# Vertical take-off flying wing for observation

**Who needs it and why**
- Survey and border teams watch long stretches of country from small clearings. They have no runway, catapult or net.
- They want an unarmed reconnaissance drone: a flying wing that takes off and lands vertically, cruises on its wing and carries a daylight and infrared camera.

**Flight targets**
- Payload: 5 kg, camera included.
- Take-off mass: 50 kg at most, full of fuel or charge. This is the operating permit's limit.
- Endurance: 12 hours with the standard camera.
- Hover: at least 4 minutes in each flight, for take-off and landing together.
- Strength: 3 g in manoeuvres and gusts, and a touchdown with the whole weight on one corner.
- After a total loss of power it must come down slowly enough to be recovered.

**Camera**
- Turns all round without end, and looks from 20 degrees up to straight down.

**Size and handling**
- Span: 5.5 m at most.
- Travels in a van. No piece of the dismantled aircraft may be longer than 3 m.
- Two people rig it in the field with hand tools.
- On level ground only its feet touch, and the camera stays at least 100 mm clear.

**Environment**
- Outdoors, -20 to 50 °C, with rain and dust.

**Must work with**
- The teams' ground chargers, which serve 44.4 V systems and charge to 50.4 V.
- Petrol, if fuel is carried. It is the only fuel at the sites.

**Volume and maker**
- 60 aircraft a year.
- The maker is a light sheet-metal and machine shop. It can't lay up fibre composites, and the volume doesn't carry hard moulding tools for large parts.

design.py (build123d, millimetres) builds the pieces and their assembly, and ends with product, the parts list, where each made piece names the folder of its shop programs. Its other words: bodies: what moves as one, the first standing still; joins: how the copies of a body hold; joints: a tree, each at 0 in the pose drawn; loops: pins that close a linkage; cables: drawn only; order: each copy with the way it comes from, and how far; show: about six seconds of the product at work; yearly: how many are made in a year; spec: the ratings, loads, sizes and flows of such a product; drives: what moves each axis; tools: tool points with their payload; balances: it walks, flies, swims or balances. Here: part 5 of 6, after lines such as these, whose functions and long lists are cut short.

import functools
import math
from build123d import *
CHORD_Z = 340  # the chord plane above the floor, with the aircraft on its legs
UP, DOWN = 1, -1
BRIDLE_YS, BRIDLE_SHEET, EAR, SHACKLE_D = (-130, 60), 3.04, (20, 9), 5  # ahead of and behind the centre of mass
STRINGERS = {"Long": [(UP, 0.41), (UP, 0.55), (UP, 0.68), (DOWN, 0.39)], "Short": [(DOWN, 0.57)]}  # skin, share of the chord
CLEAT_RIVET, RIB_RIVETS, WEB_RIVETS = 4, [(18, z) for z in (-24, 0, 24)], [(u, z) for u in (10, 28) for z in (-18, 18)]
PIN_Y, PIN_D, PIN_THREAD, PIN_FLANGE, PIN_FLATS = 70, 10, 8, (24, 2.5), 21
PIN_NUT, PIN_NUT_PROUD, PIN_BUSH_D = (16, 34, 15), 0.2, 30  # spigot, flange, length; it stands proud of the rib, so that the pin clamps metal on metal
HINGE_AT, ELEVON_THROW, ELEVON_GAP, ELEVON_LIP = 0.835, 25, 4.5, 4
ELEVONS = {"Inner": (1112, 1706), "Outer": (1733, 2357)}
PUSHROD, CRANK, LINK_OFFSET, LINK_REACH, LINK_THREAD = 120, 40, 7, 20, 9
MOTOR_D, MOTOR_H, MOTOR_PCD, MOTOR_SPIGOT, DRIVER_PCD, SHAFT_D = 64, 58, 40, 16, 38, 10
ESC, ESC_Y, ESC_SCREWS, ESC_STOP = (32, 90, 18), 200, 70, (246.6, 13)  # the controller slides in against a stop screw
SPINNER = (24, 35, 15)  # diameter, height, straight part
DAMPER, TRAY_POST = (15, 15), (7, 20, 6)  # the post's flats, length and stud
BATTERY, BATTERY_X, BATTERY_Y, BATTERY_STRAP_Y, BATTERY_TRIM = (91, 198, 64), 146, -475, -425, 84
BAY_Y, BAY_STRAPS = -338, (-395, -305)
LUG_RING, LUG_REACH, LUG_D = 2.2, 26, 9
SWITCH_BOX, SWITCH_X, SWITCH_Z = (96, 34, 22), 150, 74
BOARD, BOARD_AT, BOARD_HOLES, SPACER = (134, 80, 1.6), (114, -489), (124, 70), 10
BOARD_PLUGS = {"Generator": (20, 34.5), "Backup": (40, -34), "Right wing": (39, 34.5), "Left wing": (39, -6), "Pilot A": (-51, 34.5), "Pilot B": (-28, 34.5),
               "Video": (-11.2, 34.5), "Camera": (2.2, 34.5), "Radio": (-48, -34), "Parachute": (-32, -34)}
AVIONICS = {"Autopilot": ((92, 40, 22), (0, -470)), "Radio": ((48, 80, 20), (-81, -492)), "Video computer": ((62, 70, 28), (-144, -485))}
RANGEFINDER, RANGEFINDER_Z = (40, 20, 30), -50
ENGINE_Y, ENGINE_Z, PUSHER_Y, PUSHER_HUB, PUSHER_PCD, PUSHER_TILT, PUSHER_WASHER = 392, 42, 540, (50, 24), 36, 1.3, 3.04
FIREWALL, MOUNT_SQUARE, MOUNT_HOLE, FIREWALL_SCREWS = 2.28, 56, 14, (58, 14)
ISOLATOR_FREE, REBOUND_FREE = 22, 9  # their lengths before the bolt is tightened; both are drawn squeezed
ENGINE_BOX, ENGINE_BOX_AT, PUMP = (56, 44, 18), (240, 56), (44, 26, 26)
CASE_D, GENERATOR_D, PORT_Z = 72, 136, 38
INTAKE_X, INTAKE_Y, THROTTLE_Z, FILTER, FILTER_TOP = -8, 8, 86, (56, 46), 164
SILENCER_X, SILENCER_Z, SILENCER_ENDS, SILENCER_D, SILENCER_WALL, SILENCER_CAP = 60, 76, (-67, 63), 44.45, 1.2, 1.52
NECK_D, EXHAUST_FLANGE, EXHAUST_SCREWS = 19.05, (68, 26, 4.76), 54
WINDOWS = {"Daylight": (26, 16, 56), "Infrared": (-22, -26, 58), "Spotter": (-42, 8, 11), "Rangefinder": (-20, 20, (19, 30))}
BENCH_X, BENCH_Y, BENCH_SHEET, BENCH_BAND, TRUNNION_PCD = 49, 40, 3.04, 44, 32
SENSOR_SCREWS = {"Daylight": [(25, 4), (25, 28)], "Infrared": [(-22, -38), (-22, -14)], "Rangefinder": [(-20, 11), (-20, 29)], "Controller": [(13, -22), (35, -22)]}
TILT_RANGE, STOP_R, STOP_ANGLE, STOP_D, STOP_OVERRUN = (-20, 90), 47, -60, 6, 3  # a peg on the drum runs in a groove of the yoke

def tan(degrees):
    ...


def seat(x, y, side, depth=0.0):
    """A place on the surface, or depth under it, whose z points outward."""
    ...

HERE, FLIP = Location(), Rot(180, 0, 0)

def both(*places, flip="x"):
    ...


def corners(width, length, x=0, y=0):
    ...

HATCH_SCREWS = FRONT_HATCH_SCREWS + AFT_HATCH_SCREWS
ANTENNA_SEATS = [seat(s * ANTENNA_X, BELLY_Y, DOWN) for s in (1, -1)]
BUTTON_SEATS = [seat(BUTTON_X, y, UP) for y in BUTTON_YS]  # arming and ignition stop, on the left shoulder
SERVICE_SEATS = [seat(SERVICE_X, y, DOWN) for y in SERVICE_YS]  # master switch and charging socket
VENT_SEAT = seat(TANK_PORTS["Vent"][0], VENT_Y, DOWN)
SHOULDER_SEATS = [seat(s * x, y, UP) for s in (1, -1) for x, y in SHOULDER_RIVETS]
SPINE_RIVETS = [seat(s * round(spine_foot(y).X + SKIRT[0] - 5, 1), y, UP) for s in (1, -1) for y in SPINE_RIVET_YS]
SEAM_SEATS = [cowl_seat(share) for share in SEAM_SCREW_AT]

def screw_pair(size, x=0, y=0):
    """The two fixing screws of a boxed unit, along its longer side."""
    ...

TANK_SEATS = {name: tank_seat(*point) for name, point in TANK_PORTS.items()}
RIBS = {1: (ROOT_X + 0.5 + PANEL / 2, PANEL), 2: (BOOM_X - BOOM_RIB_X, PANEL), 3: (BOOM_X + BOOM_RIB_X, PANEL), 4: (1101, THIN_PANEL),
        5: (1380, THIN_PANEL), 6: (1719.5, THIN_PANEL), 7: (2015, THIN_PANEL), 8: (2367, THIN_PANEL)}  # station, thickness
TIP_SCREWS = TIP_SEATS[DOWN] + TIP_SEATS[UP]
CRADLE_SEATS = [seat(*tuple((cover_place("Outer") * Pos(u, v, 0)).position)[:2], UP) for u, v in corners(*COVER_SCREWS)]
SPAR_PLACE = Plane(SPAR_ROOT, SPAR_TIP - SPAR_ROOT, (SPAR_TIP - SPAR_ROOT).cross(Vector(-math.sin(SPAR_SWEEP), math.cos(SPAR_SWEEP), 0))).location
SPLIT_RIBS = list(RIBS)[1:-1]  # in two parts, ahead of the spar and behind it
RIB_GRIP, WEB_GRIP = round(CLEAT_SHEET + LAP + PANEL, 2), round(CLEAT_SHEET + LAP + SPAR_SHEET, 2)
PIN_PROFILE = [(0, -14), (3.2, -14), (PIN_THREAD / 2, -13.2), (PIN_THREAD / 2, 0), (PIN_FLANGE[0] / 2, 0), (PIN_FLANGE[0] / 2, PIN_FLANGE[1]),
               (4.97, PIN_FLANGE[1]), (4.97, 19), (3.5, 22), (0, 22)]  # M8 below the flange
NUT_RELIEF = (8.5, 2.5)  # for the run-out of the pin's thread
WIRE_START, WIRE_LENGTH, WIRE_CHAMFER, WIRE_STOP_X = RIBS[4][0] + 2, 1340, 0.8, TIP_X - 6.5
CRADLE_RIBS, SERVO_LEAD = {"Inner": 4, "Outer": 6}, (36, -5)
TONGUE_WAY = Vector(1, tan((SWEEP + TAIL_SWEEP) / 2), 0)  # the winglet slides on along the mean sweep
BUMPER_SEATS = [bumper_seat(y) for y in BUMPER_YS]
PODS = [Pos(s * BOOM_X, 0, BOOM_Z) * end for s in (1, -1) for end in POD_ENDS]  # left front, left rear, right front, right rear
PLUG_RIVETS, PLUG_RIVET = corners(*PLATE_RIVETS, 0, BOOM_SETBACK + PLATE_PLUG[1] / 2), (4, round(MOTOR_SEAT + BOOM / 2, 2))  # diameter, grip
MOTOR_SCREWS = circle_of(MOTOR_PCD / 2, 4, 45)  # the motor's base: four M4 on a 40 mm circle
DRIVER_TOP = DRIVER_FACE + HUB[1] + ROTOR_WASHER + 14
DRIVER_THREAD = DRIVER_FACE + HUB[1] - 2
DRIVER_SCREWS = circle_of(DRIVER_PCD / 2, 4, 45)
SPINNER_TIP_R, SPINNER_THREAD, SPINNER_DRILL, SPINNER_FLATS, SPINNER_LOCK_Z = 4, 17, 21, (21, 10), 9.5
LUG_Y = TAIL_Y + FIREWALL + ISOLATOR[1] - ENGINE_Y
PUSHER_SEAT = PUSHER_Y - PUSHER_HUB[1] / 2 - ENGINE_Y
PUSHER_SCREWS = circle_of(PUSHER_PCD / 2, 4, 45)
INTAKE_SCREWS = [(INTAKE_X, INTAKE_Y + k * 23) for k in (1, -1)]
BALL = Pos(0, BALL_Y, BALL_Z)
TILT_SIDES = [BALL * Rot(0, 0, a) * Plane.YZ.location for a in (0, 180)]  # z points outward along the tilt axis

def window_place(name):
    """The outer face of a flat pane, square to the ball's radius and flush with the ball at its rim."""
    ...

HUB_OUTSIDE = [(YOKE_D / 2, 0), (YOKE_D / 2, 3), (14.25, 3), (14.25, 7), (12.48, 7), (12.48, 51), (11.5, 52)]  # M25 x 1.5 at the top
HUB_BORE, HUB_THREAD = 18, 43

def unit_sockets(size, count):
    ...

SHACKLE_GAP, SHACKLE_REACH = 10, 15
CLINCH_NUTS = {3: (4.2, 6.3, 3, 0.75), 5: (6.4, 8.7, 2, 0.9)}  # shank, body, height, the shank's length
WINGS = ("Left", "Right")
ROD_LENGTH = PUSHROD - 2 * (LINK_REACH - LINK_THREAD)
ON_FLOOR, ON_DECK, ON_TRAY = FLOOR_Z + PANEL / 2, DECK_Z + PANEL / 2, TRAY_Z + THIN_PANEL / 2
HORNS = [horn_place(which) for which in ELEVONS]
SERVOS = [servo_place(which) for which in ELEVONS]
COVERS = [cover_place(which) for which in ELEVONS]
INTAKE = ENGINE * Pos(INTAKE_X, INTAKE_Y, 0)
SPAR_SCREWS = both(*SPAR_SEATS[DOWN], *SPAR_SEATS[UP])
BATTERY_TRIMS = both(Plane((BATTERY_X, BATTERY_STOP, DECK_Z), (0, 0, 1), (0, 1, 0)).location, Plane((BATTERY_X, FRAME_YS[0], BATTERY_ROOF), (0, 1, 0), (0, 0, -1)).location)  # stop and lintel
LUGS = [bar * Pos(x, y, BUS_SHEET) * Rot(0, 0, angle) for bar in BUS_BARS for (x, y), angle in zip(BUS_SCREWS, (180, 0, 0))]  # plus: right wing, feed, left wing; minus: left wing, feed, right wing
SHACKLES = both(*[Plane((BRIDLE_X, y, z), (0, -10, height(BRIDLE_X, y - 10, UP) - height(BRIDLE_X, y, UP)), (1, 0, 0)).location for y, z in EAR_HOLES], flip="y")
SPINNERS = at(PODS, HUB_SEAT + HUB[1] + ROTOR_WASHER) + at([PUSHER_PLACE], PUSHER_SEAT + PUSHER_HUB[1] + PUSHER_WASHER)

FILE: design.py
# ---------------------------------------------------------------- The product

GREY, BLACK, DARK, METAL, CARBON, TURRET = "#b4b9bd paint", "#2c2c2c paint", "#3a3b3d paint", "aluminium", "#262626 plastic", "#80868a paint"
SHEET_METAL, BAR, STRONG, LAMINATE, STAINLESS = "aluminium 5052-H32", "aluminium 6061-T6", "aluminium 7075-T6", "phenolic laminate", "stainless steel 304"
X, Y, Z = Vector(1, 0, 0), Vector(0, 1, 0), Vector(0, 0, 1)
ELEVON_NAMES = [(wing, which) for wing in WINGS for which in ELEVONS]
ROTORS = ("left front", "left rear", "right front", "right rear")
ROTOR_COPIES = ("Anticlockwise rotor-1", "Clockwise rotor-1", "Clockwise rotor-2", "Anticlockwise rotor-2")


def made(material, finish, *names, **more):
    return {name: {"folder": name.lower().replace(" ", "_"), "material": material, "finish": finish, **more} for name in names}


def bought(what, *names, **more):
    return {name: {"bought": what, **more} for name in names}


def unit(what, parts):
    """The parts of one bought unit: name: (finish, grams, threads)."""
    return {name: {"bought": what, "finish": part[0], "grams": part[1], **({"threads": part[2]} if part[2:] else {})} for name, part in parts.items()}


def thread(d, start, end, male=False, pitch=None):
    return {"male": male, "d": d, "pitch": pitch or {3: 0.5, 4: 0.7, 5: 0.8, 6: 1, 8: 1.25, 10: 1.5}[d], "from": list(start), "to": list(end)}


def tapped(d, points, z0, z1):
    return [thread(d, (x, y, z0), (x, y, z1)) for x, y in points]


def box_unit(name, what, size, grams, finish=DARK):
    return unit(what, {name: (finish, grams, tapped(3, screw_pair(size), 0, 8))})


def sensor_unit(name, key, what, grams):
    return unit(what, {name: (BLACK, grams, [thread(3, (x, BENCH_Y, z), (x, BENCH_Y - 7, z)) for x, z in SENSOR_SCREWS[key]])})


def n(name, count=1, index=0):
    """The index-th set of count copies of a piece."""
    return [f"{name}-{index * count + k + 1}" for k in range(count)]


def world(point):
    return [round(v, 3) for v in Vector(point) + Z * CHORD_Z]


def toward(place, way):
    """A direction of a place's own frame."""
    return (place * Pos(way)).position - place.position


def put(names, way=None, travel=40):
    return {"put": [names] if isinstance(names, str) else names, **({"from": [round(v, 5) for v in Vector(way).normalized()], "travel": travel} if way is not None else {})}


def each(names, places, travel=20, way=Z):
    return [put(name, toward(place, way), travel) for name, place in zip(names, places)]


def group(name, steps, way, travel):
    return [{"group": name, "steps": steps}, put("@" + name, way, travel)]


def joined(how, one, *others):
    return [[one, other, how] for other in others]


PUSHER_STUD = PUSHER_SEAT + PUSHER_HUB[1] + PUSHER_WASHER

PANEL_THREAD = [thread(12, (0, 0, -8), (0, 0, 0), True, 0.75)]
DAMPER_THREADS = tapped(4, [(0, 0)], 0, 7) + tapped(4, [(0, 0)], DAMPER[1], DAMPER[1] - 7)
PIECES = {
    **made(SHEET_METAL, GREY, "Lower shell", "Upper shell", "Hatch rim", "Front hatch", "Aft hatch", "Servo cover",
           *(f"{wing} {side} skin" for wing in WINGS for side in ("upper", "lower")), *(f"{part} skin {hand}" for part in ("Inner elevon", "Outer elevon", "Winglet") for hand in "AB")),
    **made(SHEET_METAL, METAL, "Nose strap", "Main spar", "Long stringer", "Short stringer", "Spar cleat", "Left bearer", "Right bearer", "Camera bench"),
    **made(LAMINATE, CARBON, "Root frame", "Longeron", "Front frame", "Main frame", "Rear frame", "Camera deck", "Deck rib", "Battery floor", "Tank rail", "Avionics tray",
           "Rear spar", "Winglet spar", "Engine rib", "Terminal cover", *(f"Rib {k}" for k in RIBS), *(f"Nose rib {k}" for k in SPLIT_RIBS)),
    **made("PA12", GREY, "Spine", "Cowl", "Parachute lid", "Shoulder panel", "Winglet cap", "Hinge bracket", *(f"{wing} elbow {half}" for wing in WINGS for half in ("nose", "tail")),
           *(f"{wing} {which.lower()} horn rib" for wing, which in ELEVON_NAMES), *(f"{which} {where} rib" for which in ELEVONS for where in ("middle", "end"))),
    **made("PA12", "#b4b9bd plastic", "Probe socket", "Front well", "Rear well", "Terminal block", "Joiner block", "Nose block", "Joiner nose", *(f"{wing} {which.lower()} cradle" for wing, which in ELEVON_NAMES),
           *(f"{which} body strap" for which in ("Centre", *WINGS)), "Lower winglet strap", "Upper winglet strap", *(f"{which} elevon liner {bay}" for which in ELEVONS for bay in (1, 2))),
    **made("PA12", BLACK, "Pod", "Pod sole", "Leg"),
    **made("PA12", TURRET, "Yoke arm", "Cheek", "Drum front", "Drum rear"),
    **made(SHEET_METAL, BLACK, "Boom cover", "Boom patch"),
    **made(BAR, BLACK, "Left boom", "Right boom", "Pylon", "Rotor washer"),
    **made(BAR, METAL, "Lock block", "Bridle plate", "Boom bush", "Pylon spacer", "Motor plate", "Firewall", "Pusher washer", "Pin bush", "Pan cap", "Pan housing", "Tilt cup", "Trunnion"),
    **made(BAR, "#77797b paint", "Silencer can", "Silencer cap", "Exhaust stack", "Exhaust neck", "Exhaust flange"),  # stove paint, put on after welding
    **made(BAR, METAL, "Pan hub", threads=[thread(25, (0, 0, HUB_OUTSIDE[-1][1]), (0, 0, HUB_THREAD), True, 1.5)]),
    **made(STRONG, METAL, "Wing joiner", "Joiner sleeve"),
    **made(STRONG, BLACK, "Rotor driver", threads=[thread(10, (0, 0, DRIVER_TOP), (0, 0, DRIVER_THREAD), True)]),
    **made(STRONG, BLACK, "Spinner nut", threads=[*tapped(10, [(0, 0)], 0, SPINNER_THREAD), thread(4, (0, SPINNER[0] / 2, SPINNER_LOCK_Z), (0, SHAFT_D / 2, SPINNER_LOCK_Z))]),
    **made("stainless steel 303", "stainless steel", "Incidence pin", threads=[thread(PIN_THREAD, (0, 0, PIN_PROFILE[0][1]), (0, 0, -2), True)]),
    **made(BAR, METAL, "Pin nut", threads=tapped(PIN_THREAD, [(0, 0)], NUT_RELIEF[1], PIN_NUT[2])),
    **made(STAINLESS, "stainless steel", "Hinge wire"),
    **made("copper", "tin", "Bus bar"),
    **made("HDPE", "#e6e4da plastic", "Fuel tank"),
    **made("FR4", "green", "Power board"),
    **made(LAMINATE, CARBON, "Battery shelf"),

    **unit("brushless outrunner motor 6438, 145 Kv, 44 V, 4.8 kW, with Hall encoder", {
        "Lift motor stator": ("blackened steel", 390, tapped(4, MOTOR_SCREWS, 0, 7)), "Lift motor winding": ("copper", 210),
        "Lift motor bearing": ("steel", 10), "Lift motor bell": (DARK, 290, tapped(3, DRIVER_SCREWS, MOTOR_H, 52))}),
    **unit("brushless motor controller 60 V 150 A, CAN", {"Motor controller": ("#27364f paint", 130, tapped(3, [(0, k * ESC_SCREWS / 2) for k in (1, -1)], 0, -7))}),
    **unit("carbon propeller 26 x 15, anticlockwise", {"Anticlockwise rotor": (CARBON, 125)}),
    **unit("carbon propeller 26 x 15, clockwise", {"Clockwise rotor": (CARBON, 125)}),
    **unit("carbon pusher propeller 26 x 12", {"Pusher propeller": (CARBON, 210)}),
    **unit("opposed twin two-stroke petrol engine 60 cc, 4.5 kW, with crank encoder and 500 W starter motor generator", {
        "Crankcase": (DARK, 800, tapped(4, INTAKE_SCREWS, PORT_Z + 2, PORT_Z - 8) + [thread(6, (x, LUG_Y, z), (x, LUG_Y + 8, z)) for x, z in corners(MOUNT_SQUARE, MOUNT_SQUARE)]),
        "Cylinder": (METAL, 330, tapped(4, [(SILENCER_X + k * EXHAUST_SCREWS / 2, 0) for k in (1, -1)], PORT_Z, 30)), "Cylinder head": (DARK, 85),
        "Spark plug cap": ("steel", 30), "Main bearing": ("steel", 39), "Generator stator": ("copper", 380), "Generator rotor": ("#55585b paint", 400),
        "Crankshaft": ("steel", 520, tapped(5, PUSHER_SCREWS, PUSHER_SEAT, PUSHER_SEAT - 12) + [thread(10, (0, 0, PUSHER_STUD + 14), (0, 0, PUSHER_STUD - 2), True)])}),
    **unit("throttle body 22 mm with injector, servo and potentiometer", {"Throttle body": (DARK, 110), "Throttle servo": (BLACK, 28), "Throttle butterfly": ("brass", 10)}),
    **unit("clamp-on air filter 56 x 46", {"Air filter": ("#85888b paint", 45)}),
    **unit(f"centre-bonded rubber mount 24 x 20 fitted, {ISOLATOR_FREE} free, with collar and flanged steel sleeve, for M6", {"Engine isolator": ("black rubber CR", 9), "Isolator sleeve": ("zinc steel", 13)}),
    **unit(f"rebound rubber 22 x 9 x 8 fitted, {REBOUND_FREE} free", {"Rebound bush": ("black rubber CR", 3)}),
    **unit("snubbing washer 6.4 x 24 x 2", {"Snubbing washer": ("zinc steel", 7)}),
    **unit("rubber bobbin mount 15 x 15, M4 female", {"Tray damper": ("black rubber", 6, DAMPER_THREADS)}),
    **unit("soft rubber bobbin mount 15 x 15, M4 female", {"Camera damper": ("black rubber", 6, DAMPER_THREADS)}),
    **unit("brushless wing servo 20 x 40, 18 to 32 V, 4.5 N m, steel gears 300:1, magnetic encoder", {
        "Servo case": (BLACK, 72), "Servo output": (METAL, 12, [thread(3, (-2, 0, -CRANK), (2, 0, -CRANK))])}),
    **unit("ball link M3 with ball stud", {"Ball stud": ("steel", 2, [thread(3, (0, 0, -7 - LINK_OFFSET), (0, 0, 2 - LINK_OFFSET), True)]),
                                          "Ball link": ("black plastic", 2, [thread(3, (LINK_REACH, 0, 0), (LINK_REACH - LINK_THREAD - 2, 0, 0))])}),
    **unit("lithium polymer battery 6S 22.2 V 22 Ah with protection and balancing board and thermistor", {"Lift battery": ("#1f3f78 plastic", 2650)}),
    **unit("lithium-ion backup battery 6S 21.6 V 3 Ah with protection and balancing board and thermistor", {"Backup battery": ("#2f62a8 plastic", 310)}),
    **unit("recovery parachute for 50 kg, packed, with spring ejector and a release unit of 9 to 36 V", {"Parachute": ("#d2571e fabric", 1500)}),
    **unit("hook-and-loop strap 25 x 400", {"Battery strap": ("black fabric", 10)}),
    **unit("hook-and-loop strap 25 x 400 with two ends", {"Tail strap": ("black fabric", 10)}),
    **unit("webbing strap 25 x 400", {"Parachute strap": ("black fabric", 12)}),
    **unit("hook-and-loop strap 25 x 250", {"Backup strap": ("black fabric", 6)}),
    **unit("webbing strap 25 x 750", {"Tank strap": ("black fabric", 20)}),
    **unit("webbing strap 25 x 650 with buckle", {"Tank belt": ("black fabric", 24)}),
    **unit("NBR edge trim for a 3 mm panel, cut to length", {"Rail trim": ("black rubber NBR", 4)}),
    **unit(f"NBR edge trim for a 3 mm panel, cut to {BATTERY_TRIM}", {"Battery trim": ("black rubber NBR", 3)}),
    **unit("self-adhesive closed-cell EPDM foam strip 11 x 5, cut to length", {"Lid foam": ("black foam", 1)}),
    **unit("self-adhesive closed-cell EPDM foam ring 73 x 90 x 6", {"Well foam": ("black foam", 2)}),
    **unit("self-adhesive rubber grip 16 x 22", {"Hatch grip": ("black rubber", 1)}),
    **unit("self-adhesive nylon cable tie saddle with a hole for a 3 mm rivet", {"Harness saddle": ("black plastic", 0.3)}),
    **unit("self-locking clinch nut M3 for sheet from 0.8 mm", {"Hatch nut": ("stainless steel", 0.6, tapped(3, [(0, 0)], -CLINCH_NUTS[3][3], CLINCH_NUTS[3][2]))}),
    **unit("three-axis compass 9 to 36 V, CAN, potted", {"Compass": ("black plastic", 8)}),
    **unit("low-friction lip seal 54 x 60 x 4 without spring, 0.02 N m", {"Tilt seal": ("black rubber NBR", 2)}),
    **unit("push-in desiccant cartridge 12 mm with breathing membrane", {"Desiccant plug": ("black rubber", 3)}),
    **box_unit("Autopilot", "autopilot 5 V 4 W with two supply inlets, three inertial units, barometer and air data sensor", AVIONICS["Autopilot"][0], 160, "#b5362a paint"),
    **box_unit("Radio", "data link radio 9 to 36 V 12 W", AVIONICS["Radio"][0], 170),
    **box_unit("Video computer", "video computer 12 V 10 W", AVIONICS["Video computer"][0], 210),
    **box_unit("Main switch", "solid-state anti-spark main switch 60 V 600 A with current sensor, an outlet fused at 30 A and a charging inlet fused at 15 A", SWITCH_BOX, 190),
    **box_unit("Main fuse", "fuse 58 V 500 A in its holder", SWITCH_BOX, 95, "black plastic"),
    **box_unit("Landing rangefinder", "landing rangefinder 5 V, 100 m", RANGEFINDER, 35),
    **box_unit("Engine controller", "engine control unit 28 V with twin ignition", ENGINE_BOX, 150),
    **box_unit("Generator regulator", "starter and generator regulator 500 W, with a 28 V outlet and a two-way 44 V port that charges at 50.4 V 6 A", ENGINE_BOX, 140),
    **box_unit("Fuel pump", "fuel pump 12 V 3 bar with filter and regulator", PUMP, 110, METAL),
    **unit("expanding filler plug 22 mm with lever", {"Filler cap": ("#b4b9bd rubber NBR", 20)}),
    **unit("push-in fuel level sensor 5 V, 100 mm, in an FKM grommet", {"Fuel level sensor": ("black rubber FKM", 14)}),
    **unit("push-in roll-over vent valve with 4 mm barb, in an FKM grommet", {"Vent valve": ("black rubber FKM", 8)}),
    **unit("FKM grommet for a 37 mm hole", {"Filler grommet": ("black rubber FKM", 3)}),
    **unit("FKM grommet for a 16 mm hole", {"Frame grommet": ("black rubber FKM", 1)}),
    **unit("FKM grommet for a 14 mm hole", {"Rear grommet": ("black rubber FKM", 1)}),
    **unit("stainless D-shackle 5 mm, 10 kN: bow", {"Shackle bow": ("stainless steel", 12, tapped(5, [(0, 0)], -SHACKLE_GAP / 2, -SHACKLE_GAP / 2 - SHACKLE_D))}),
    **unit("stainless D-shackle 5 mm, 10 kN: screw pin", {"Shackle pin": ("stainless steel", 4, [thread(5, (0, 0, -SHACKLE_GAP / 2 - SHACKLE_D), (0, 0, 1 - SHACKLE_GAP / 2), True)])}),
    **unit("push-in tank elbow with 4 mm barbs, in an FKM grommet", {"Tank outlet": ("black rubber FKM", 6)}),
    **unit("rubber grommet for an 8 mm hole", {"Pan grommet": ("black rubber", 1)}),
    **unit("rubber grommet for a 16 mm hole", {"Bearer grommet": ("black rubber", 1)}),
    **unit("FKM grommet for a 22 mm hole", {"Firewall grommet": ("black rubber FKM", 2)}),
    **unit("FKM grommet for a 10 mm hole in thin sheet", {"Vent grommet": ("black rubber FKM", 1)}),
    **unit("rubber cable bush 12 x 6", {"Cable bush": ("black rubber", 1)}),
    **unit("air data probe with incidence and sideslip vanes", {"Air data probe": ("#d9dbdc paint", 110)}),
    **unit("low-profile data link antenna, panel mount", {"Link antenna": ("black plastic", 18, PANEL_THREAD)}),
    **unit("satellite navigation antenna with receiver 36 mm", {"Satellite antenna": ("black plastic", 25)}),
    **unit("sealed latching push switch 12 mm, 48 V 2 A", {"Arming switch": (GREY, 15, PANEL_THREAD)}),
    **unit("sealed latching stop switch 12 mm, 48 V 2 A", {"Ignition stop switch": (DARK, 15, PANEL_THREAD)}),
    **unit("sealed locking toggle switch 12 mm, 28 V 15 A", {"Master switch": ("steel", 28, [thread(12, (0, 0, 8), (0, 0, 0), True, 0.75)])}),
    **unit("sealed power socket 12 mm with cap, 63 V 12 A", {"Charging socket": ("black plastic", 16, PANEL_THREAD)}),
    **unit("LED navigation lamp 18 to 32 V 1 W", {"Navigation lamp": ("#55585b plastic", 5)}),
    **unit("keyed flanged socket, two floating 8 mm contacts of 250 A and 9 signal contacts", {"Wing socket": ("#c9a227 plastic", 40)}),
    **unit("keyed flanged socket, 9 floating contacts of 7.5 A", {"Signal socket": ("#c9a227 plastic", 14)}),
    **unit("keyed flanged plug, two 8 mm contacts of 250 A and 9 signal contacts", {"Wing plug": ("#c9a227 plastic", 44)}),
    **unit("keyed flanged plug, 9 contacts of 7.5 A", {"Signal plug": ("#c9a227 plastic", 14)}),
    **unit("self-adhesive polyurethane guard tape 0.3 x 200, cut to the left leading edge", {"Left edge tape": (GREY, 92)}),
    **unit("self-adhesive polyurethane guard tape 0.3 x 200, cut to the right leading edge", {"Right edge tape": (GREY, 92)}),
    **unit("self-adhesive rubber bumper 14 x 4", {"Winglet bumper": ("black rubber", 1)}),
    **unit("keyed flanged socket, two floating 8 mm contacts of 250 A and 4 signal contacts", {"Boom socket": ("#c9a227 plastic", 26)}),
    **unit("keyed flanged plug, two 8 mm contacts of 250 A and 4 signal contacts", {"Boom plug": ("#c9a227 plastic", 24)}),
    **unit("push-in rubber foot for 52 mm tube", {"Foot": ("black rubber EPDM", 26)}),
    **unit("tinned copper tube lug M5, 25 mm2", {"Feed lug": ("tin", 7)}),
    **unit("tinned copper tube lug M5, 16 mm2", {"Cable lug": ("tin", 5)}),
    **unit("hexagon spacer M4 x 20, male and female", {"Tray post": ("brass", 7, [*tapped(4, [(0, 0)], 0, 8), thread(4, (0, 0, sum(TRAY_POST[1:])), (0, 0, TRAY_POST[1]), True)])}),
    **unit("hexagon spacer M3 x 10", {"Board spacer": ("brass", 2, tapped(3, [(0, 0)], 0, SPACER))}),
    **unit("frameless brushless torque motor 60 x 10, 12 V, 0.35 N m", {"Pan motor stator": ("copper", 85), "Pan motor rotor": ("steel", 45)}),
    **unit("frameless brushless torque motor 50 x 8, 12 V, 0.2 N m", {"Tilt motor stator": ("copper", 45), "Tilt motor rotor": ("steel", 28)}),
    **unit("magnetic ring encoder, 25 mm bore", {"Pan encoder head": ("green plastic", 9), "Pan encoder ring": ("steel", 14)}),
    **unit("magnetic ring encoder, 20 mm bore", {"Tilt encoder head": ("green plastic", 7), "Tilt encoder ring": ("steel", 10)}),
    **unit("slip ring capsule 12.5 mm, 18 ways", {"Slip ring case": ("black plastic", 9), "Slip ring rotor": ("black plastic", 4)}),
    **unit("self-locking shaft nut M25 x 1.5", {"Pan nut": ("steel", 28, [thread(25, (0, 0, 0), (0, 0, 7), False, 1.5)])}),
    **sensor_unit("Daylight camera", "Daylight", "daylight zoom camera block 12 V 4 W", 260),
    **sensor_unit("Infrared camera", "Infrared", "thermal camera core with 50 mm lens, 12 V 3 W", 280),
    **sensor_unit("Camera rangefinder", "Rangefinder", "eye-safe rangefinder with wide-angle camera, 12 V 2 W", 110),
    **sensor_unit("Gimbal controller", "Controller", "gimbal controller 12 V with inertial sensor and two motor drivers", 30),
    **{f"{name} window": {"bought": f"flat coated {name.lower()} window, 2 thick", "finish": "#2b2b2e plastic", "material": "glass", "grams": grams}
       for name, grams in (("Daylight", 12), ("Spotter", 0.5), ("Rangefinder", 3))},
    **unit("flat germanium window, 2 thick, coated for 8 to 14 um", {"Infrared window": ("#2b2b2e plastic", 27)}),

    **bought("BEARING 6805", "Pan bearing outer", "Pan bearing inner"),
    **bought("BEARING 6804", "Tilt bearing outer", "Tilt bearing inner"),
    **bought("ISO4035 M3", "Pushrod nut"),
    **bought("ISO4035 M12x0.75", "Panel nut"),
    **bought("ISO4026 M4x6", "Spinner lock screw", finish="blackened steel"),  # it has a brass tip, which spares the stud's thread
    **bought("ISO2338 3x10", "Drive pin"),
    **bought(f"ROD M3x{ROD_LENGTH}", "Pushrod"),
    **bought("ISO10511 M3", "Stud nut"),
    **bought("ISO10511 M4", "Bearer nut", "Engine rib nut", "Firewall nut", "Pylon nut"),
    **bought("CLINCH M5", "Terminal nut"),
    **bought("DIN137 M5", "Terminal washer"),
    **bought("ISO7089 M4", "Bearer washer", "Engine rib washer"),
    **bought("ISO7089 M5", "Leg washer"),
    **bought("RIVET 3x2", "Spine rivet", "Shoulder rivet", material=SHEET_METAL, finish=GREY),
    **bought(f"RIVET {CLEAT_RIVET}x{WEB_GRIP}", "Web rivet", material=SHEET_METAL),
    **bought(f"RIVET {CLEAT_RIVET}x{RIB_GRIP}", "Rib rivet", material=SHEET_METAL),
    **bought("RIVET {}x{}".format(*PLUG_RIVET), "Plate rivet", material=SHEET_METAL),
    **bought("ISO7380 M3x5", "Slip ring screw"),
    **bought("ISO7380 M3x6", "Hatch screw", finish=GREY),
    **bought("ISO7380 M3x6", "Board screw", finish="stainless steel"),
    **bought("ISO7380 M3x6", "Motor controller screw", finish="blackened steel"),
    **bought("ISO7380 M3x8", "Avionics screw", "Switch screw", "Rangefinder screw", "Pump screw", "Controller screw", "Sensor screw"),
    **bought("ISO7380 M4x8", "Tray screw", "Deck screw"),
    **bought("ISO7380 M4x10", "Housing screw"),
    **bought("ISO7380 M4x12", "Firewall screw"),
    **bought("ISO4762 M3x6", "Trunnion screw"),
    **bought("ISO4762 M3x8", "Driver screw", "Pan cap screw", "Bench screw", finish="blackened steel"),
    **bought("ISO4762 M4x12", "Intake screw", "Exhaust screw"),
    **bought("ISO4762 M4x14", "Bearer screw"),
    **bought("ISO4762 M4x16", "Engine rib screw", "Motor screw"),
    **bought("ISO4762 M4x45", "Pylon bolt"),
    **bought("ISO4762 M5x10", "Terminal screw"),
    **bought("ISO4762 M5x35", "Pusher screw", "Leg screw"),
    **bought("ISO4762 M5x55", "Boom screw", finish="blackened steel"),
    **bought("ISO4762 M6x45", "Isolator screw"),
    **bought("ISO4762 M6x60", "Lock screw"),
    **bought("TAPPING 2.9x4.5", "Boom side screw", finish="blackened steel"),
    **bought("TAPPING 2.9x6.5", "Boom cover screw", "Boom patch screw", finish="blackened steel"),
    **bought("TAPPING 2.9x9.5", "Pod screw", finish="blackened steel"),
    **bought("TAPPING 2.9x6.5", "Spar screw", "Seam screw", finish=GREY),
    **bought("TAPPING 2.9x13", "Probe screw", "Controller stop screw", finish="blackened steel"),
    **bought("TAPPING 2.9x9.5", "Cowl screw", "Socket screw", "Bus bar screw", "Terminal cover screw", "Servo screw", "Cover screw", "Yoke screw", "Cheek screw", "Drum screw"),
    **bought("TAPPING 2.9x9.5", "Cradle screw", finish=GREY),
    **bought("TAPPING 2.9x9.5", "Winglet screw", material=STAINLESS, finish=GREY),  # not magnetic, beside the compass
}

SENSORS = ["Daylight camera-1", "Infrared camera-1", "Camera rangefinder-1", "Gimbal controller-1"]
PANES = [f"{name} window-1" for name in WINDOWS]
TANK_FITTINGS = ["Tank outlet-1", "Vent valve-1", "Fuel level sensor-1"]
BODIES = {
    "airframe": ["Lower shell-1"],
    "pusher": ["Crankshaft-1", "Generator rotor-1", "Pusher propeller-1", "Pusher washer-1", *n("Pusher screw", 4), "Spinner nut-5", "Spinner lock screw-5"],
    "butterfly": ["Throttle butterfly-1"],
    "yoke": ["Pan hub-1", *n("Pan bearing inner", 2), "Pan motor rotor-1", "Pan encoder ring-1", "Pan nut-1", "Slip ring rotor-1", *n("Yoke arm", 2), *n("Yoke screw", 4),
             *n("Cheek", 2), *n("Cheek screw", 12), *n("Tilt cup", 2), *n("Tilt bearing outer", 2), "Tilt motor stator-1", "Tilt encoder head-1"],
    "camera": ["Camera bench-1", *n("Trunnion", 2), *n("Trunnion screw", 8), "Cable bush-1", "Desiccant plug-1", *n("Tilt seal", 2), *n("Tilt bearing inner", 2), "Tilt motor rotor-1", "Tilt encoder ring-1", *SENSORS,
               *n("Sensor screw", 8), "Drum front-1", "Drum rear-1", *n("Bench screw", 2), *n("Drum screw", 2), *PANES],
}
JOINTS = [
    {"name": "pusher", "type": "hinge", "on": "airframe", "moves": "pusher", "at": world((0, ENGINE_Y, ENGINE_Z)), "axis": [0, -1, 0]},
    {"name": "throttle", "type": "hinge", "on": "airframe", "moves": "butterfly", "at": world((INTAKE * Pos(0, 0, THROTTLE_Z)).position), "axis": [0, 1, 0], "range": [0, 80]},
    {"name": "camera pan", "type": "hinge", "on": "airframe", "moves": "yoke", "at": world(BALL.position), "axis": [0, 0, 1]},
    {"name": "camera tilt", "type": "hinge", "on": "yoke", "moves": "camera", "at": world(BALL.position), "axis": [1, 0, 0], "range": list(TILT_RANGE)},
]
DRIVES = [
    {"joint": "pusher", "by": ["Crankcase-1", "Crankshaft-1"], "rated": 6.1, "peak": 7, "speed": 42000},
    {"joint": "throttle", "by": ["Throttle servo-1", "Throttle butterfly-1"], "rated": 0.3, "peak": 0.5, "speed": 300},
    {"joint": "camera pan", "by": ["Pan motor stator-1", "Pan motor rotor-1"], "rated": 0.35, "peak": 0.8, "speed": 120},
    {"joint": "camera tilt", "by": ["Tilt motor stator-1", "Tilt motor rotor-1"], "rated": 0.2, "peak": 0.5, "speed": 120},
]
LOOPS = []
# Glue is structural epoxy, on anodised aluminium that is kept free of paint. Screws in tapped metal go in with thread lock, the exhaust flanges with
# high-temperature silicone, servo covers, camera shells and the leads in their grommets with sealant. The hatches lie on a dry gasket tape, and their
# screws go dry into self-locking nuts. None of these is drawn
JOINS = [
    *joined("glue", "Lower shell-1", "Upper shell-1", *n("Root frame", 2), *n("Longeron", 2), "Front frame-1", "Main frame-1", "Rear frame-1", *n("Tank rail", 2)),
    *joined("glue", "Upper shell-1", "Hatch rim-1", *n("Root frame", 2), *n("Harness saddle", len(SHOULDER_SEATS))),
    *joined("glue", "Hatch rim-1", *n("Longeron", 2), "Main frame-1", "Rear frame-1"),
    *joined("press", "Hatch rim-1", *n("Hatch nut", len(HATCH_SCREWS))),  # clinched: the sheet flows into the nut's groove
    *(join for longeron in n("Longeron", 2) for join in joined("glue", longeron, "Front frame-1", "Main frame-1", "Rear frame-1", "Camera deck-1", "Joiner sleeve-1")),
    *joined("glue", "Battery floor-1", "Front frame-1", "Main frame-1"),
    *joined("glue", "Camera deck-1", "Front frame-1"),
    *(join for rib in n("Deck rib", 2) for join in joined("glue", rib, "Camera deck-1", "Front frame-1", "Lower shell-1")),
    *joined("glue", "Joiner sleeve-1", *n("Root frame", 2), *n("Lock block", 2)),
    *(join for which in ("Centre", *WINGS) for join in joined("glue", f"{which} body strap-1", "Lower shell-1", "Upper shell-1")),
    *joined("glue", "Main frame-1", "Terminal block-1"),
    *(join for k in range(2) for join in joined("press", f"Bus bar-{k + 1}", *n("Terminal nut", 3, k))),  # clinched
    *joined("glue", "Aft hatch-1", "Spine-1", *n("Satellite antenna", 2)),
    *joined("glue", "Front hatch-1", "Shoulder panel-1"),
    ["Shoulder panel-1", "Hatch grip-1", "glue"], ["Parachute lid-1", "Lid foam-1", "glue"], ["Camera deck-1", "Well foam-1", "glue"], ["Front well-1", "Rear well-1", "glue"],
    *(join for half in ("Front", "Rear") for join in joined("glue", f"{half} well-1", "Camera deck-1", "Lower shell-1")),
    *joined("glue", "Front hatch-1", "Parachute lid-1"),  # peel tape, which the ejector breaks
    *joined("press", "Fuel tank-1", "Filler cap-1", *TANK_FITTINGS),  # rubber that swells behind the wall; the plug comes out for filling
    # The ties are straps that can be opened again; they are threaded before the hull is closed, and pulled tight later
    *(join for strap_copy in n("Tank strap", 2) for join in joined("tie", strap_copy, "Fuel tank-1", "Joiner sleeve-1")),
    *joined("tie", "Tank belt-1", "Fuel tank-1", *n("Longeron", 2)),
    *(join for k in (1, 2) for join in joined("tie", f"Battery strap-{k}", f"Lift battery-{k}", f"Battery shelf-{k}") + joined("tie", f"Tail strap-{k}", "Front frame-1")),
    *(join for strap_copy in n("Parachute strap", 2) for join in joined("tie", strap_copy, "Parachute-1", "Battery floor-1")),
    *joined("tie", "Backup strap-1", "Backup battery-1", "Battery floor-1"),
    *joined("clamp", "Air filter-1", "Throttle body-1"),
    *joined("glue", "Drum front-1", *PANES),
    *joined("glue", "Drum rear-1", *n("Tilt seal", 2)),
    ["Trunnion-1", "Desiccant plug-1", "press"], ["Trunnion-2", "Cable bush-1", "press"],
    *joined("glue", "Pan housing-1", *n("Pan bearing outer", 2)),  # thin rings take retaining compound, not a press
    *joined("glue", "Pan hub-1", *n("Pan bearing inner", 2)),
    *joined("glue", "Pan housing-1", "Pan motor stator-1", "Pan encoder head-1"),
    *joined("glue", "Pan hub-1", "Pan motor rotor-1", "Pan encoder ring-1", "Slip ring rotor-1"),
    ["Tilt cup-1", "Tilt motor stator-1", "glue"], ["Tilt cup-2", "Tilt encoder head-1", "glue"], ["Trunnion-1", "Tilt motor rotor-1", "glue"], ["Trunnion-2", "Tilt encoder ring-1", "glue"],
]
for k in (1, 2):
    JOINS += [[f"Yoke arm-{k}", f"Tilt cup-{k}", "glue"], [f"Tilt cup-{k}", f"Tilt bearing outer-{k}", "glue"], [f"Trunnion-{k}", f"Tilt bearing inner-{k}", "glue"]]
    JOINS += joined("glue", f"Root frame-{k}", f"Pin bush-{k}", f"Wing socket-{k}", f"Signal socket-{k}")
    JOINS += [[f"Tank rail-{k}", f"Rail trim-{k}", "glue"], [f"Rib 1-{k}", f"Pin nut-{k}", "glue"], [f"Rib 8-{k}", f"Compass-{k}", "glue"]]
    JOINS += joined("glue", f"Battery shelf-{k}", "Front frame-1", "Main frame-1", f"Longeron-{k}", f"Deck rib-{k}")
    JOINS += [[panel, trim, "glue"] for panel, trim in zip(("Camera deck-1", "Front frame-1"), n("Battery trim", 2, k - 1))]
    JOINS += joined("glue", f"Bridle plate-{k}", f"Longeron-{k}", "Joiner sleeve-1")
    JOINS += joined("glue", f"Engine rib-{k}", f"{WINGS[k - 1]} bearer-1", "Lower shell-1", "Upper shell-1", "Hatch rim-1")
    JOINS += joined("weld", f"Silencer can-{k}", *n("Silencer cap", 2, k - 1), f"Exhaust stack-{k}", f"Exhaust neck-{k}") + joined("weld", f"Exhaust neck-{k}", f"Exhaust flange-{k}")  # TIG

for k, (name, pod) in enumerate(zip(ROTORS, PODS)):
    BODIES[f"{name} rotor"] = [f"Lift motor bell-{k + 1}", f"Rotor driver-{k + 1}", *n("Driver screw", 4, k), *n("Drive pin", 2, k), ROTOR_COPIES[k], f"Rotor washer-{k + 1}",
                               f"Spinner nut-{k + 1}", f"Spinner lock screw-{k + 1}"]
    JOINTS.append({"name": f"{name} rotor", "type": "hinge", "on": "airframe", "moves": f"{name} rotor", "at": world(pod.position), "axis": [0, 0, 1 if k in (0, 3) else -1]})
    DRIVES.append({"joint": f"{name} rotor", "by": [f"Lift motor stator-{k + 1}", f"Lift motor bell-{k + 1}"], "rated": 4.8, "peak": 8.3, "speed": 33000})
    JOINS += joined("press", f"Rotor driver-{k + 1}", *n("Drive pin", 2, k)) + joined("press", f"Leg-{k + 1}", f"Foot-{k + 1}")


def elevon_parts(k):
    """The lower and the upper skin of the k-th elevon, and its three ribs and two liners."""
    wing, which = ELEVON_NAMES[k]
    side = k // 2 + 1
    return ([f"{which} elevon skin {hand}-{side}" for hand in ("BA" if wing == "Left" else "AB")],
            [f"{wing} {which.lower()} horn rib-1", f"{which} middle rib-{side}", f"{which} end rib-{side}", *(f"{which} elevon liner {bay}-{side}" for bay in (1, 2))])


for k, ((wing, which), horn, servo) in enumerate(zip(ELEVON_NAMES, both(*HORNS), both(*SERVOS))):
    name, side, (skins, ribs) = f"{wing} {which}".lower(), k // 2 + 1, elevon_parts(k)
    axis, link = [round(v, 6) for v in toward(horn, X)], Pos(-LINK_OFFSET if wing == "Left" else LINK_OFFSET, 0, -CRANK)
    BODIES[f"{name} elevon"] = [*skins, *ribs, f"Ball stud-{2 * k + 2}", f"Stud nut-{2 * k + 2}"]
    BODIES[f"{name} servo arm"] = [f"Servo output-{k + 1}", f"Ball stud-{2 * k + 1}", f"Stud nut-{2 * k + 1}"]
    BODIES[f"{name} pushrod"] = [f"Pushrod-{k + 1}", *n("Ball link", 2, k), *n("Pushrod nut", 2, k)]
    JOINTS += [{"name": f"{name} elevon", "type": "hinge", "on": "airframe", "moves": f"{name} elevon", "at": world(horn.position), "axis": axis, "range": [-ELEVON_THROW, ELEVON_THROW]},
               {"name": f"{name} servo", "type": "hinge", "on": "airframe", "moves": f"{name} servo arm", "at": world(servo.position), "axis": axis},
               {"name": f"{name} link", "type": "hinge", "on": f"{name} servo arm", "moves": f"{name} pushrod", "at": world((servo * link).position), "axis": axis}]
    LOOPS.append({"between": [f"{name} pushrod", f"{name} elevon"], "at": world((horn * link).position), "axis": axis})
    DRIVES.append({"joint": f"{name} elevon", "by": [f"Servo case-{k + 1}", f"Servo output-{k + 1}"], "rated": 3, "peak": 4.5, "speed": 330})
    JOINS += [join for skin in skins for join in joined("glue", skin, *ribs)] + [[*skins, "glue"]]
    JOINS += joined("glue", f"Rear spar-{side}", *n("Hinge bracket", 3, k))
    JOINS += joined("glue", f"{wing} {which.lower()} cradle-1", f"{wing} upper skin-1", f"{wing} lower skin-1", f"Rib {CRADLE_RIBS[which]}-{side}")


def stringers_of(k, side):
    """The stringers of one skin of the k-th wing."""
    return [name for which, lines in STRINGERS.items() for name, line in zip(n(f"{which} stringer", len(lines), k), lines) if line[0] == side]


def fin_frame(k):
    return [f"{name}-{k}" for name in ("Winglet spar", "Lower winglet strap", "Upper winglet strap", "Winglet cap")]


for k, wing in enumerate(WINGS, 1):
    ribs, elbows = [f"Rib {number}-{k}" for number in RIBS], [f"{wing} elbow {half}-1" for half in ("nose", "tail")]
    noses = [f"Nose rib {number}-{k}" for number in SPLIT_RIBS]
    for skin, side in ((f"{wing} upper skin-1", UP), (f"{wing} lower skin-1", DOWN)):
        JOINS += joined("glue", skin, *ribs, *noses, *stringers_of(k - 1, side), f"Main spar-{k}", f"Rear spar-{k}", f"Nose strap-{k}", f"{wing} edge tape-1")
    JOINS += joined("glue", f"{wing} upper skin-1", f"{wing} lower skin-1") + joined("glue", f"Rear spar-{k}", *ribs[1:-1]) + joined("glue", f"Main spar-{k}", *ribs[1:-1], *noses)
    JOINS += joined("glue", f"Spar cleat-{k}", ribs[0], f"Main spar-{k}") + joined("glue", f"Joiner block-{k}", f"Main spar-{k}", f"Wing joiner-{k}", *ribs[1:3])
    JOINS += joined("glue", f"Nose block-{k}", f"Main spar-{k}", *noses[:2]) + joined("glue", elbows[0], *n("Winglet bumper", 2, k - 1))
    JOINS += [join for j in (2 * k - 1, 2 * k) for join in joined("glue", f"Pylon-{j}", *n("Pylon spacer", 2, j - 1))]
    JOINS += joined("glue", f"Wing joiner-{k}", *ribs[:3], f"Joiner nose-{k}") + joined("glue", ribs[0], f"Wing plug-{k}", f"Signal plug-{k}") + [[*elbows, "glue"]]
    JOINS += [join for hand in "AB" for join in joined("glue", f"Winglet skin {hand}-{k}", *elbows, *fin_frame(k))]
    JOINS += [[f"Winglet skin A-{k}", f"Winglet skin B-{k}", "glue"], [f"Winglet cap-{k}", f"Navigation lamp-{k}", "glue"]]
    JOINS += [[f"Pylon-{2 * k - 1}", f"Boom socket-{k}", "glue"], *joined("glue", f"{wing} boom-1", f"Boom plug-{k}", *n("Boom bush", 4, k - 1), *n("Motor plate", 2, k - 1))]


def elevon_steps(k):
    """Builds the k-th elevon, lifts it into its bay, and slides it forward onto its brackets."""
    name, (skins, ribs), aft = " ".join(ELEVON_NAMES[k]).lower() + " elevon", elevon_parts(k), toward(both(*HORNS)[k], Y)
    return [{"group": name, "steps": [put(skins[0]), put(ribs, Z), put(skins[1], Z)]}, {"put": ["@" + name], "path": [[round(v, 3) for v in aft * 12], [0, 0, -80]]}]

def servo_steps(k):
    """Fits the k-th servo, its cover and its pushrod."""
    (wing, which), horn, cover = ELEVON_NAMES[k], both(*HORNS)[k], both(*COVERS)[k]
    aft, outboard = toward(horn, Y), toward(horn, X) * (1 if wing == "Left" else -1)
    ends = [put(names, way, 20) for j, way in ((2 * k + 1, -aft), (2 * k + 2, aft)) for names in (f"Pushrod nut-{j}", [f"Ball stud-{j}", f"Ball link-{j}"])]
    return [put([f"Servo case-{k + 1}", f"Servo output-{k + 1}"], -Z, 60), put(n("Servo screw", 2, k), -Z, 50),
            put(f"Servo cover-{k + 1}", -Z), put(n("Cover screw", 4, k), toward(cover, -Z), 20),
            *group(f"{wing} {which} pushrod".lower(), [put(f"Pushrod-{k + 1}"), *ends], -outboard, 20), put(n("Stud nut", 2, k), outboard, 15)]


def wing_steps(k):
    wing, out, side = WINGS[k], X * (1 - 2 * k), k + 1
    behind, hinge = toward(both(SPAR_PLACE, flip="z")[k], Y), both(*HORNS)[2 * k]
    inner, outer = ("A", "B") if wing == "Left" else ("B", "A")
    winglet = [put(f"{wing} elbow nose-1"), put(f"{wing} elbow tail-1", Y), put(f"Winglet skin {outer}-{side}", out), put(fin_frame(side), -out),
               put(f"Winglet skin {inner}-{side}", -out, 20), put(f"Navigation lamp-{side}", Z), *each(n("Winglet bumper", 2, k), both(*BUMPER_SEATS)[2 * k:])]
    return [put(f"Main spar-{side}"), put(f"Spar cleat-{side}", behind), put(n("Web rivet", 4, k), -behind, 10),
            put([f"Rib {number}-{side}" for number in SPLIT_RIBS], Y), put(f"Joiner block-{side}", Y, 60),
            put([f"Nose rib {number}-{side}" for number in SPLIT_RIBS], -Y), put(f"Nose block-{side}", Z, 90), put(f"Rear spar-{side}", Z, 80), put(n("Hinge bracket", 6, k), toward(hinge, Y)),
            put([f"{wing} {which.lower()} cradle-1" for which in ELEVONS], Z, 80), put(f"Wing joiner-{side}", -out, 100), put(f"Rib 1-{side}", -out, 400), put(f"Joiner nose-{side}", -out),
            put(n("Rib rivet", 3, k), -out, 10), put(f"Pin nut-{side}", out, 25), put(f"Incidence pin-{side}", -out), put([f"Wing plug-{side}", f"Signal plug-{side}"], out, 25),
            put(n("Pylon", 2, k), -Z, 80), put(f"Boom socket-{side}", Z, 120), put(n("Pylon spacer", 4, k), Z, 80), put(n("Pylon bolt", 4, k), out, 50), put(n("Pylon nut", 4, k), -out, 15),
            *group(f"{wing} lower skin".lower(), [put(f"{wing} lower skin-1"), put([f"Nose strap-{side}", f"Rib 8-{side}", *stringers_of(k, DOWN)], Z)], -Z, 120),
            *group(f"{wing} upper skin".lower(), [put(f"{wing} upper skin-1"), put(stringers_of(k, UP), -Z)], Z, 120),
            *each(n("Spar screw", 4, k), SPAR_SCREWS[4 * k:]), *each(n("Cradle screw", 4, k), both(*CRADLE_SEATS)[4 * k:]), put(f"{wing} edge tape-1", -Y, 100),
            *elevon_steps(2 * k), *elevon_steps(2 * k + 1), put(f"Hinge wire-{side}", toward(hinge, out), WIRE_LENGTH + 20), *servo_steps(2 * k), *servo_steps(2 * k + 1),
            put(f"Compass-{side}", out), *group(f"{wing} winglet".lower(), winglet, out + Y * TONGUE_WAY.Y, 60), *each(n("Winglet screw", 4, k), both(*TIP_SCREWS)[4 * k:])]


def boom_steps(side):
    steps, outboard = [put(f"{WINGS[side]} boom-1"), put(n("Boom bush", 4, side), Z, 50), put(f"Boom plug-{side + 1}", Z)], X * (1 - 2 * side)
    for k in (2 * side, 2 * side + 1):
        out, across = toward(PODS[k], -Y), toward(PODS[k], X)
        motor = [f"Lift motor {part}-{k + 1}" for part in ("stator", "winding", "bell")] + n("Lift motor bearing", 2, k)
        steps += [put(f"Motor plate-{k + 1}", out, 60), put(n("Plate rivet", 4, k), -Z, 10), put(n("Controller stop screw", 2, k), outboard),
                  put(f"Motor controller-{k + 1}", out, 280), put(n("Motor controller screw", 2, k), Z), put([f"Boom cover-{k + 1}", f"Boom patch-{k + 1}"], outboard),
                  put([name for part in ("cover", "patch", "side") for name in n(f"Boom {part} screw", 4, k)], outboard),
                  put(motor, Z, 60), put(n("Motor screw", 4, k), -Z), put(f"Rotor driver-{k + 1}", Z), put(n("Driver screw", 4, k), Z), put(n("Drive pin", 2, k), Z),
                  put(f"Pod-{k + 1}", Z, 170), put(n("Pod screw", 2, 2 * k), across, 20), put(n("Pod screw", 2, 2 * k + 1), -across, 20), put(f"Pod sole-{k + 1}", -Z), put(f"Leg-{k + 1}", -Z),
                  put(n("Leg washer", 4, k), -Z, 200), put(n("Leg screw", 4, k), -Z, 230), put(f"Foot-{k + 1}", -Z)]
    return steps


def silencer_steps(k):
    return [put(f"Silencer can-{k}"), put(f"Silencer cap-{2 * k - 1}", -Y), put(f"Silencer cap-{2 * k}", Y), put(f"Exhaust stack-{k}", Z), put(f"Exhaust neck-{k}", -Z), put(f"Exhaust flange-{k}", -Z)]


def bearing(axis, k):
    return [f"{axis} bearing outer-{k}", f"{axis} bearing inner-{k}"]


def bearer_steps(k):
    out = X * (1 - 2 * k)
    return [put(f"{WINGS[k]} bearer-1"), put(f"Bearer grommet-{k + 1}", out, 10), put(f"Engine rib-{k + 1}", out),
            put(n("Engine rib washer", 2, k), out), put(n("Engine rib screw", 2, k), out), put(n("Engine rib nut", 2, k), -out, 15)]


TERMINAL_STEPS = [
    put("Terminal block-1"), *(step for k in range(2) for step in group(f"bus bar {k + 1}", [put(f"Bus bar-{k + 1}"), put(n("Terminal nut", 3, k), Y, 10)], -Y, 40)), put(n("Bus bar screw", 2), -Y),
    put([*n("Feed lug", 2), *n("Cable lug", 4)], -Y), put(n("Terminal washer", 6), -Y), put(n("Terminal screw", 6), -Y), put("Terminal cover-1", -Y), put(n("Terminal cover screw", 2), -Y)]
CENTRE_FRAME = [
    put("Main frame-1"), put(n("Frame grommet", 2), -Y, 10), *group("terminals", TERMINAL_STEPS, -Y, 40), put("Battery floor-1", -Y), put("Front frame-1", -Y), put("Camera deck-1", -Y),
    put(n("Tray post", 4), Z), put(n("Tray screw", 4), -Z), put(n("Battery shelf", 2), -Y, 360), put(n("Deck rib", 2), -Z), *each(n("Battery trim", 4), BATTERY_TRIMS, 10),
    put("Longeron-1", X), put("Rear frame-1", -X), put("Longeron-2", -X),
    put("Joiner sleeve-1", X, 760), *(put(f"{name}-{k}", way, 140) for k, way in ((1, X), (2, -X)) for name in ("Bridle plate", "Lock block", "Root frame")),
    *(put([f"{name}-{k + 1}" for name in ("Pin bush", "Wing socket", "Signal socket")], way, 25) for k, way in ((0, -X), (1, X))),
    put(n("Tray damper", 4), Z), put("Probe socket-1", Z), put(n("Socket screw", 2), -Z), put("Front well-1", -Z), put("Rear well-1", -Z, 80),
    put(["Main switch-1", "Main fuse-1"], -Y), put(n("Switch screw", 4), Y),
    put("Landing rangefinder-1", -Z), put(n("Rangefinder screw", 2), -Y), put("Fuel pump-1", -Y), put(n("Pump screw", 2), Y),
    *(step for k, wing in enumerate(WINGS) for step in group(f"{wing} bearer".lower(), bearer_steps(k), Y, 40)),
    put(n("Bearer washer", 4), -Y), put(n("Bearer screw", 4), -Y), put(n("Bearer nut", 4), Y, 15)]
ENGINE_STEPS = [
    put(["Crankcase-1", *n("Cylinder", 2), *n("Cylinder head", 2), *n("Spark plug cap", 2), *n("Main bearing", 2), "Crankshaft-1", "Generator stator-1", "Generator rotor-1"]),
    put(["Throttle body-1", "Throttle servo-1", "Throttle butterfly-1"], Z), put(n("Intake screw", 2), Z, 15), put("Air filter-1", Z),
    *(step for k in (1, 2) for step in group(f"silencer {k}", silencer_steps(k), Z, 60)), put(n("Exhaust screw", 4), Z, 15)]
TRAY_STEPS = [
    put("Avionics tray-1"), put(["Autopilot-1", "Radio-1", "Video computer-1"], Z), put(n("Avionics screw", 6), -Z),
    put(n("Board spacer", 4), Z), put(n("Board screw", 4), -Z), put("Power board-1", Z), put(n("Board screw", 4, 1), Z)]
PAN_STEPS = [
    put("Pan housing-1"), put(bearing("Pan", 1), -Z), put(bearing("Pan", 2), Z), put(n("Camera damper", 4), Z), put(n("Housing screw", 4), -Z), put("Pan hub-1", -Z, 60),
    put(["Pan motor stator-1", "Pan motor rotor-1"], Z), put(["Pan encoder head-1", "Pan encoder ring-1"], Z), put("Pan nut-1", Z),
    put("Pan cap-1", Z), put("Pan grommet-1", Z, 10), put(n("Pan cap screw", 4), Z)]
CAMERA_STEPS = [
    put("Camera bench-1"), put(SENSORS, -Y, 90), put(n("Sensor screw", 8), Y),
    put("Trunnion-1", X), put(n("Trunnion screw", 4), X), *group("cable trunnion", [put("Trunnion-2"), put("Cable bush-1", X, 20)], -X, 40), put(n("Trunnion screw", 4, 1), -X),
    put("Drum rear-1", Y, 90), put(n("Bench screw", 2), Y), *group("drum front", [put("Drum front-1"), *each(PANES, map(window_place, WINDOWS))], -Y, 90), put(n("Drum screw", 2), Y, 50),
    *each(n("Tilt seal", 2), TILT_SIDES, 30),
    *(step for k, way in ((1, X), (2, -X)) for step in group(f"yoke arm {k}", [put(f"Yoke arm-{k}"), put(f"Tilt cup-{k}", way), put(bearing("Tilt", k), -way)], way, 40)),
    put(["Tilt motor stator-1", "Tilt motor rotor-1"], X), put(["Tilt encoder head-1", "Tilt encoder ring-1"], -X), put("Desiccant plug-1", X),
    *(step for k, way in ((0, X), (1, -X)) for step in (put(f"Cheek-{k + 1}", way), put(n("Cheek screw", 6, k), way))),
    *group("pan drive", PAN_STEPS, Z, 40), put(n("Yoke screw", 4), Z), put(["Slip ring case-1", "Slip ring rotor-1"], Z), put(n("Slip ring screw", 2), Z)]
HATCH_SEATS = [seat(x, y, UP) for x, y in HATCH_SCREWS]
ORDER = [
    put("Lower shell-1"), put([f"{which} body strap-1" for which in ("Centre", *WINGS)], Y), *group("centre frame", CENTRE_FRAME, Z, 200), put(n("Tank rail", 2), Z, 120), put(n("Rail trim", 2), Z),
    *each([*n("Link antenna", 2), "Vent grommet-1"], [*ANTENNA_SEATS, VENT_SEAT]), *each(n("Panel nut", 2), ANTENNA_SEATS, 20, -Z),
    *each(["Charging socket-1", "Panel nut-5"], [SERVICE_SEATS[1], SERVICE_SEATS[1] * FLIP]), *each(["Master switch-1", "Panel nut-6"], [SERVICE_SEATS[0] * FLIP, SERVICE_SEATS[0]], 25),
    *group("upper shell", [put("Hatch rim-1"), *each(n("Hatch nut", len(HATCH_SCREWS)), HATCH_SEATS, 10, -Z), put("Upper shell-1", Z),
                           *each(n("Harness saddle", len(SHOULDER_SEATS)), SHOULDER_SEATS, 10, -Z), *each(n("Shoulder rivet", len(SHOULDER_SEATS)), SHOULDER_SEATS, 10),
                           *each(["Arming switch-1", "Ignition stop switch-1"], BUTTON_SEATS), *each(n("Panel nut", 2, 1), BUTTON_SEATS, 20, -Z)], Z, 200),
    put("Firewall-1", Y), put(n("Firewall screw", 4), Y), put(n("Firewall nut", 4), -Y, 15), put(n("Firewall grommet", 2), Y, 10),
    *(put([f"Engine isolator-{k}", f"Isolator sleeve-{k}"], Y, 20) for k in range(1, 5)), put(n("Rebound bush", 4), -Y, 12), *group("engine", ENGINE_STEPS, Y, 60),
    put(n("Snubbing washer", 4), -Y, 10), put(n("Isolator screw", 4), -Y, 48), put(n("Rear grommet", 2), -Y, 10),
    *group("fuel tank", [put("Fuel tank-1"), *each(TANK_FITTINGS, TANK_SEATS.values(), 110)], Z, 180), {"put": n("Tank strap", 2), "in_place": "tied"}, {"put": ["Tank belt-1"], "in_place": "tied"},
    put(["Engine controller-1", "Generator regulator-1"], Z, 70), put(n("Controller screw", 2), X), put(n("Controller screw", 2, 1), -X),
    *group("camera ball", CAMERA_STEPS, -Z, 140), put(n("Deck screw", 4), Z, 15), put("Well foam-1", Z), *group("avionics", TRAY_STEPS, Z, 130), put(n("Tray screw", 4, 1), Z, 15),
    put("Air data probe-1", -Y, 120), put("Probe screw-1", Z, 15),
    *(step for k, wing in enumerate(WINGS) for step in group(f"{wing} wing".lower(), wing_steps(k), X * (1 - 2 * k), 380)), put(n("Lock screw", 2), -Z, 90),
    *(step for k, wing in enumerate(WINGS) for step in group(f"{wing} boom".lower(), boom_steps(k), -Z, 60)), put(n("Boom screw", 8), -Z, 60),
    put(["Parachute-1", "Backup battery-1"], Z, 180), {"put": n("Lift battery", 2), "path": [[0, BAY_Y + 2 - BATTERY_Y, 0], [0, 0, 180]]},
    {"put": [*n("Parachute strap", 2), "Backup strap-1", *n("Battery strap", 2)], "in_place": "tied"}, {"put": n("Tail strap", 2), "in_place": "tied"},
    *group("front hatch", [put("Front hatch-1"), put(["Parachute lid-1", "Shoulder panel-1"], Z), put("Lid foam-1", -Z), put("Hatch grip-1", Z)], Z, 60),
    *group("aft hatch", [put("Aft hatch-1"), put(n("Satellite antenna", 2), Z), *group("spine", [put("Spine-1"), put("Filler grommet-1", Z)], Z, 60),
                         *each(n("Spine rivet", len(SPINE_RIVETS)), SPINE_RIVETS, 10)], Z, 60),
    *each(n("Hatch screw", len(HATCH_SCREWS)), HATCH_SEATS),
    put("Filler cap-1", Z), put(n("Shackle bow", 4), Z), *each(n("Shackle pin", 4), SHACKLES, 30), put("Cowl-1", Z, 140), put(n("Cowl screw", 4), Y, 12), *each(n("Seam screw", 3), SEAM_SEATS),
    put(list(ROTOR_COPIES), Z, 50), put(n("Rotor washer", 4), Z), put(n("Spinner nut", 4), Z),
    put("Pusher propeller-1", Y, 50), put("Pusher washer-1", Y), put("Spinner nut-5", Y), put(n("Pusher screw", 4), Y), *each(n("Spinner lock screw", 5), SPINNERS, 15, Y)]

PLUS, MINUS, SIGNAL, YELLOW = "#b3261e rubber", "black rubber", "#d8d8d2 plastic", "#d9b426 rubber"
MAIN_WIRE, WING_WIRE, MOTOR_WIRE, PHASE_WIRE = 9.5, 8, 6.5, 5.2  # silicone wire of 25, 16 and 8 mm2, and the motors' own leads
HOSE = 6.35  # petrol hose of 3.2 bore


def cable(d, finish, *points, bodies=("airframe",)):
    """A cable through these corners, rounded to a little over three diameters; the last of bodies holds its remaining corners."""
    points = [Vector(p) for p in points]
    ways = [(b - a).normalized() for a, b in zip(points, points[1:])]
    through = [(0, points[0], ways[0])]
    for k, (corner, before, after) in enumerate(zip(points[1:], ways, ways[1:]), 1):
        reach = max(3.3 * d * tan(before.get_angle(after) / 2), d)
        through += [(k, corner - before * reach, before), (k, corner + after * reach, after)]
    through.append((len(points) - 1, points[-1], ways[-1]))
    return {"d": d, "finish": finish, "through": [[bodies[min(k, len(bodies) - 1)], world(p), [round(v, 4) for v in way]] for k, p, way in through]}


def pair(d, *points, apart=X, **more):
    """A supply core and its return, side by side."""
    return [cable(d, finish, *(Vector(p) + apart * k * 0.55 * d for p in points), **more) for k, finish in ((1, PLUS), (-1, MINUS))]


def on_side(s, *points):
    return [(s * x, y, z) for x, y, z in points]


def on_both_sides(d, finish, *points):
    return [cable(d, finish, *on_side(s, *points)) for s in (1, -1)]


def socket_of(name, index, count):
    size, (x, y) = AVIONICS[name]
    u, v = unit_sockets(size, count)[index]
    return Vector(x + u, y + v, ON_TRAY + size[2] + 3)


def plug_of(name):
    return Vector(BOARD_AT[0] + BOARD_PLUGS[name][0], BOARD_AT[1] + BOARD_PLUGS[name][1], ON_TRAY + SPACER + BOARD[2] + 1)


def rising(point, z):
    """A plug, and the corner above it."""
    return point, Vector(point.X, point.Y, z)


def falling(point, z):
    return rising(point, z)[::-1]


def arch(start, end, z, *between):
    return *rising(start, z), *between, *falling(end, z)


def pilot(index):
    return socket_of("Autopilot", index, 7)


def in_ball(*points):
    return [Vector(p) + BALL.position for p in points]


def leaving(lug, run):
    """The end of a lug's barrel, and a point that lies run further on."""
    return [(LUGS[lug] * Pos(LUG_REACH + more, 0, LUG_D / 2 + 0.2)).position for more in (0, run)]


def shifted(points, *by):
    return [Vector(p) + Vector(by) for p in points]
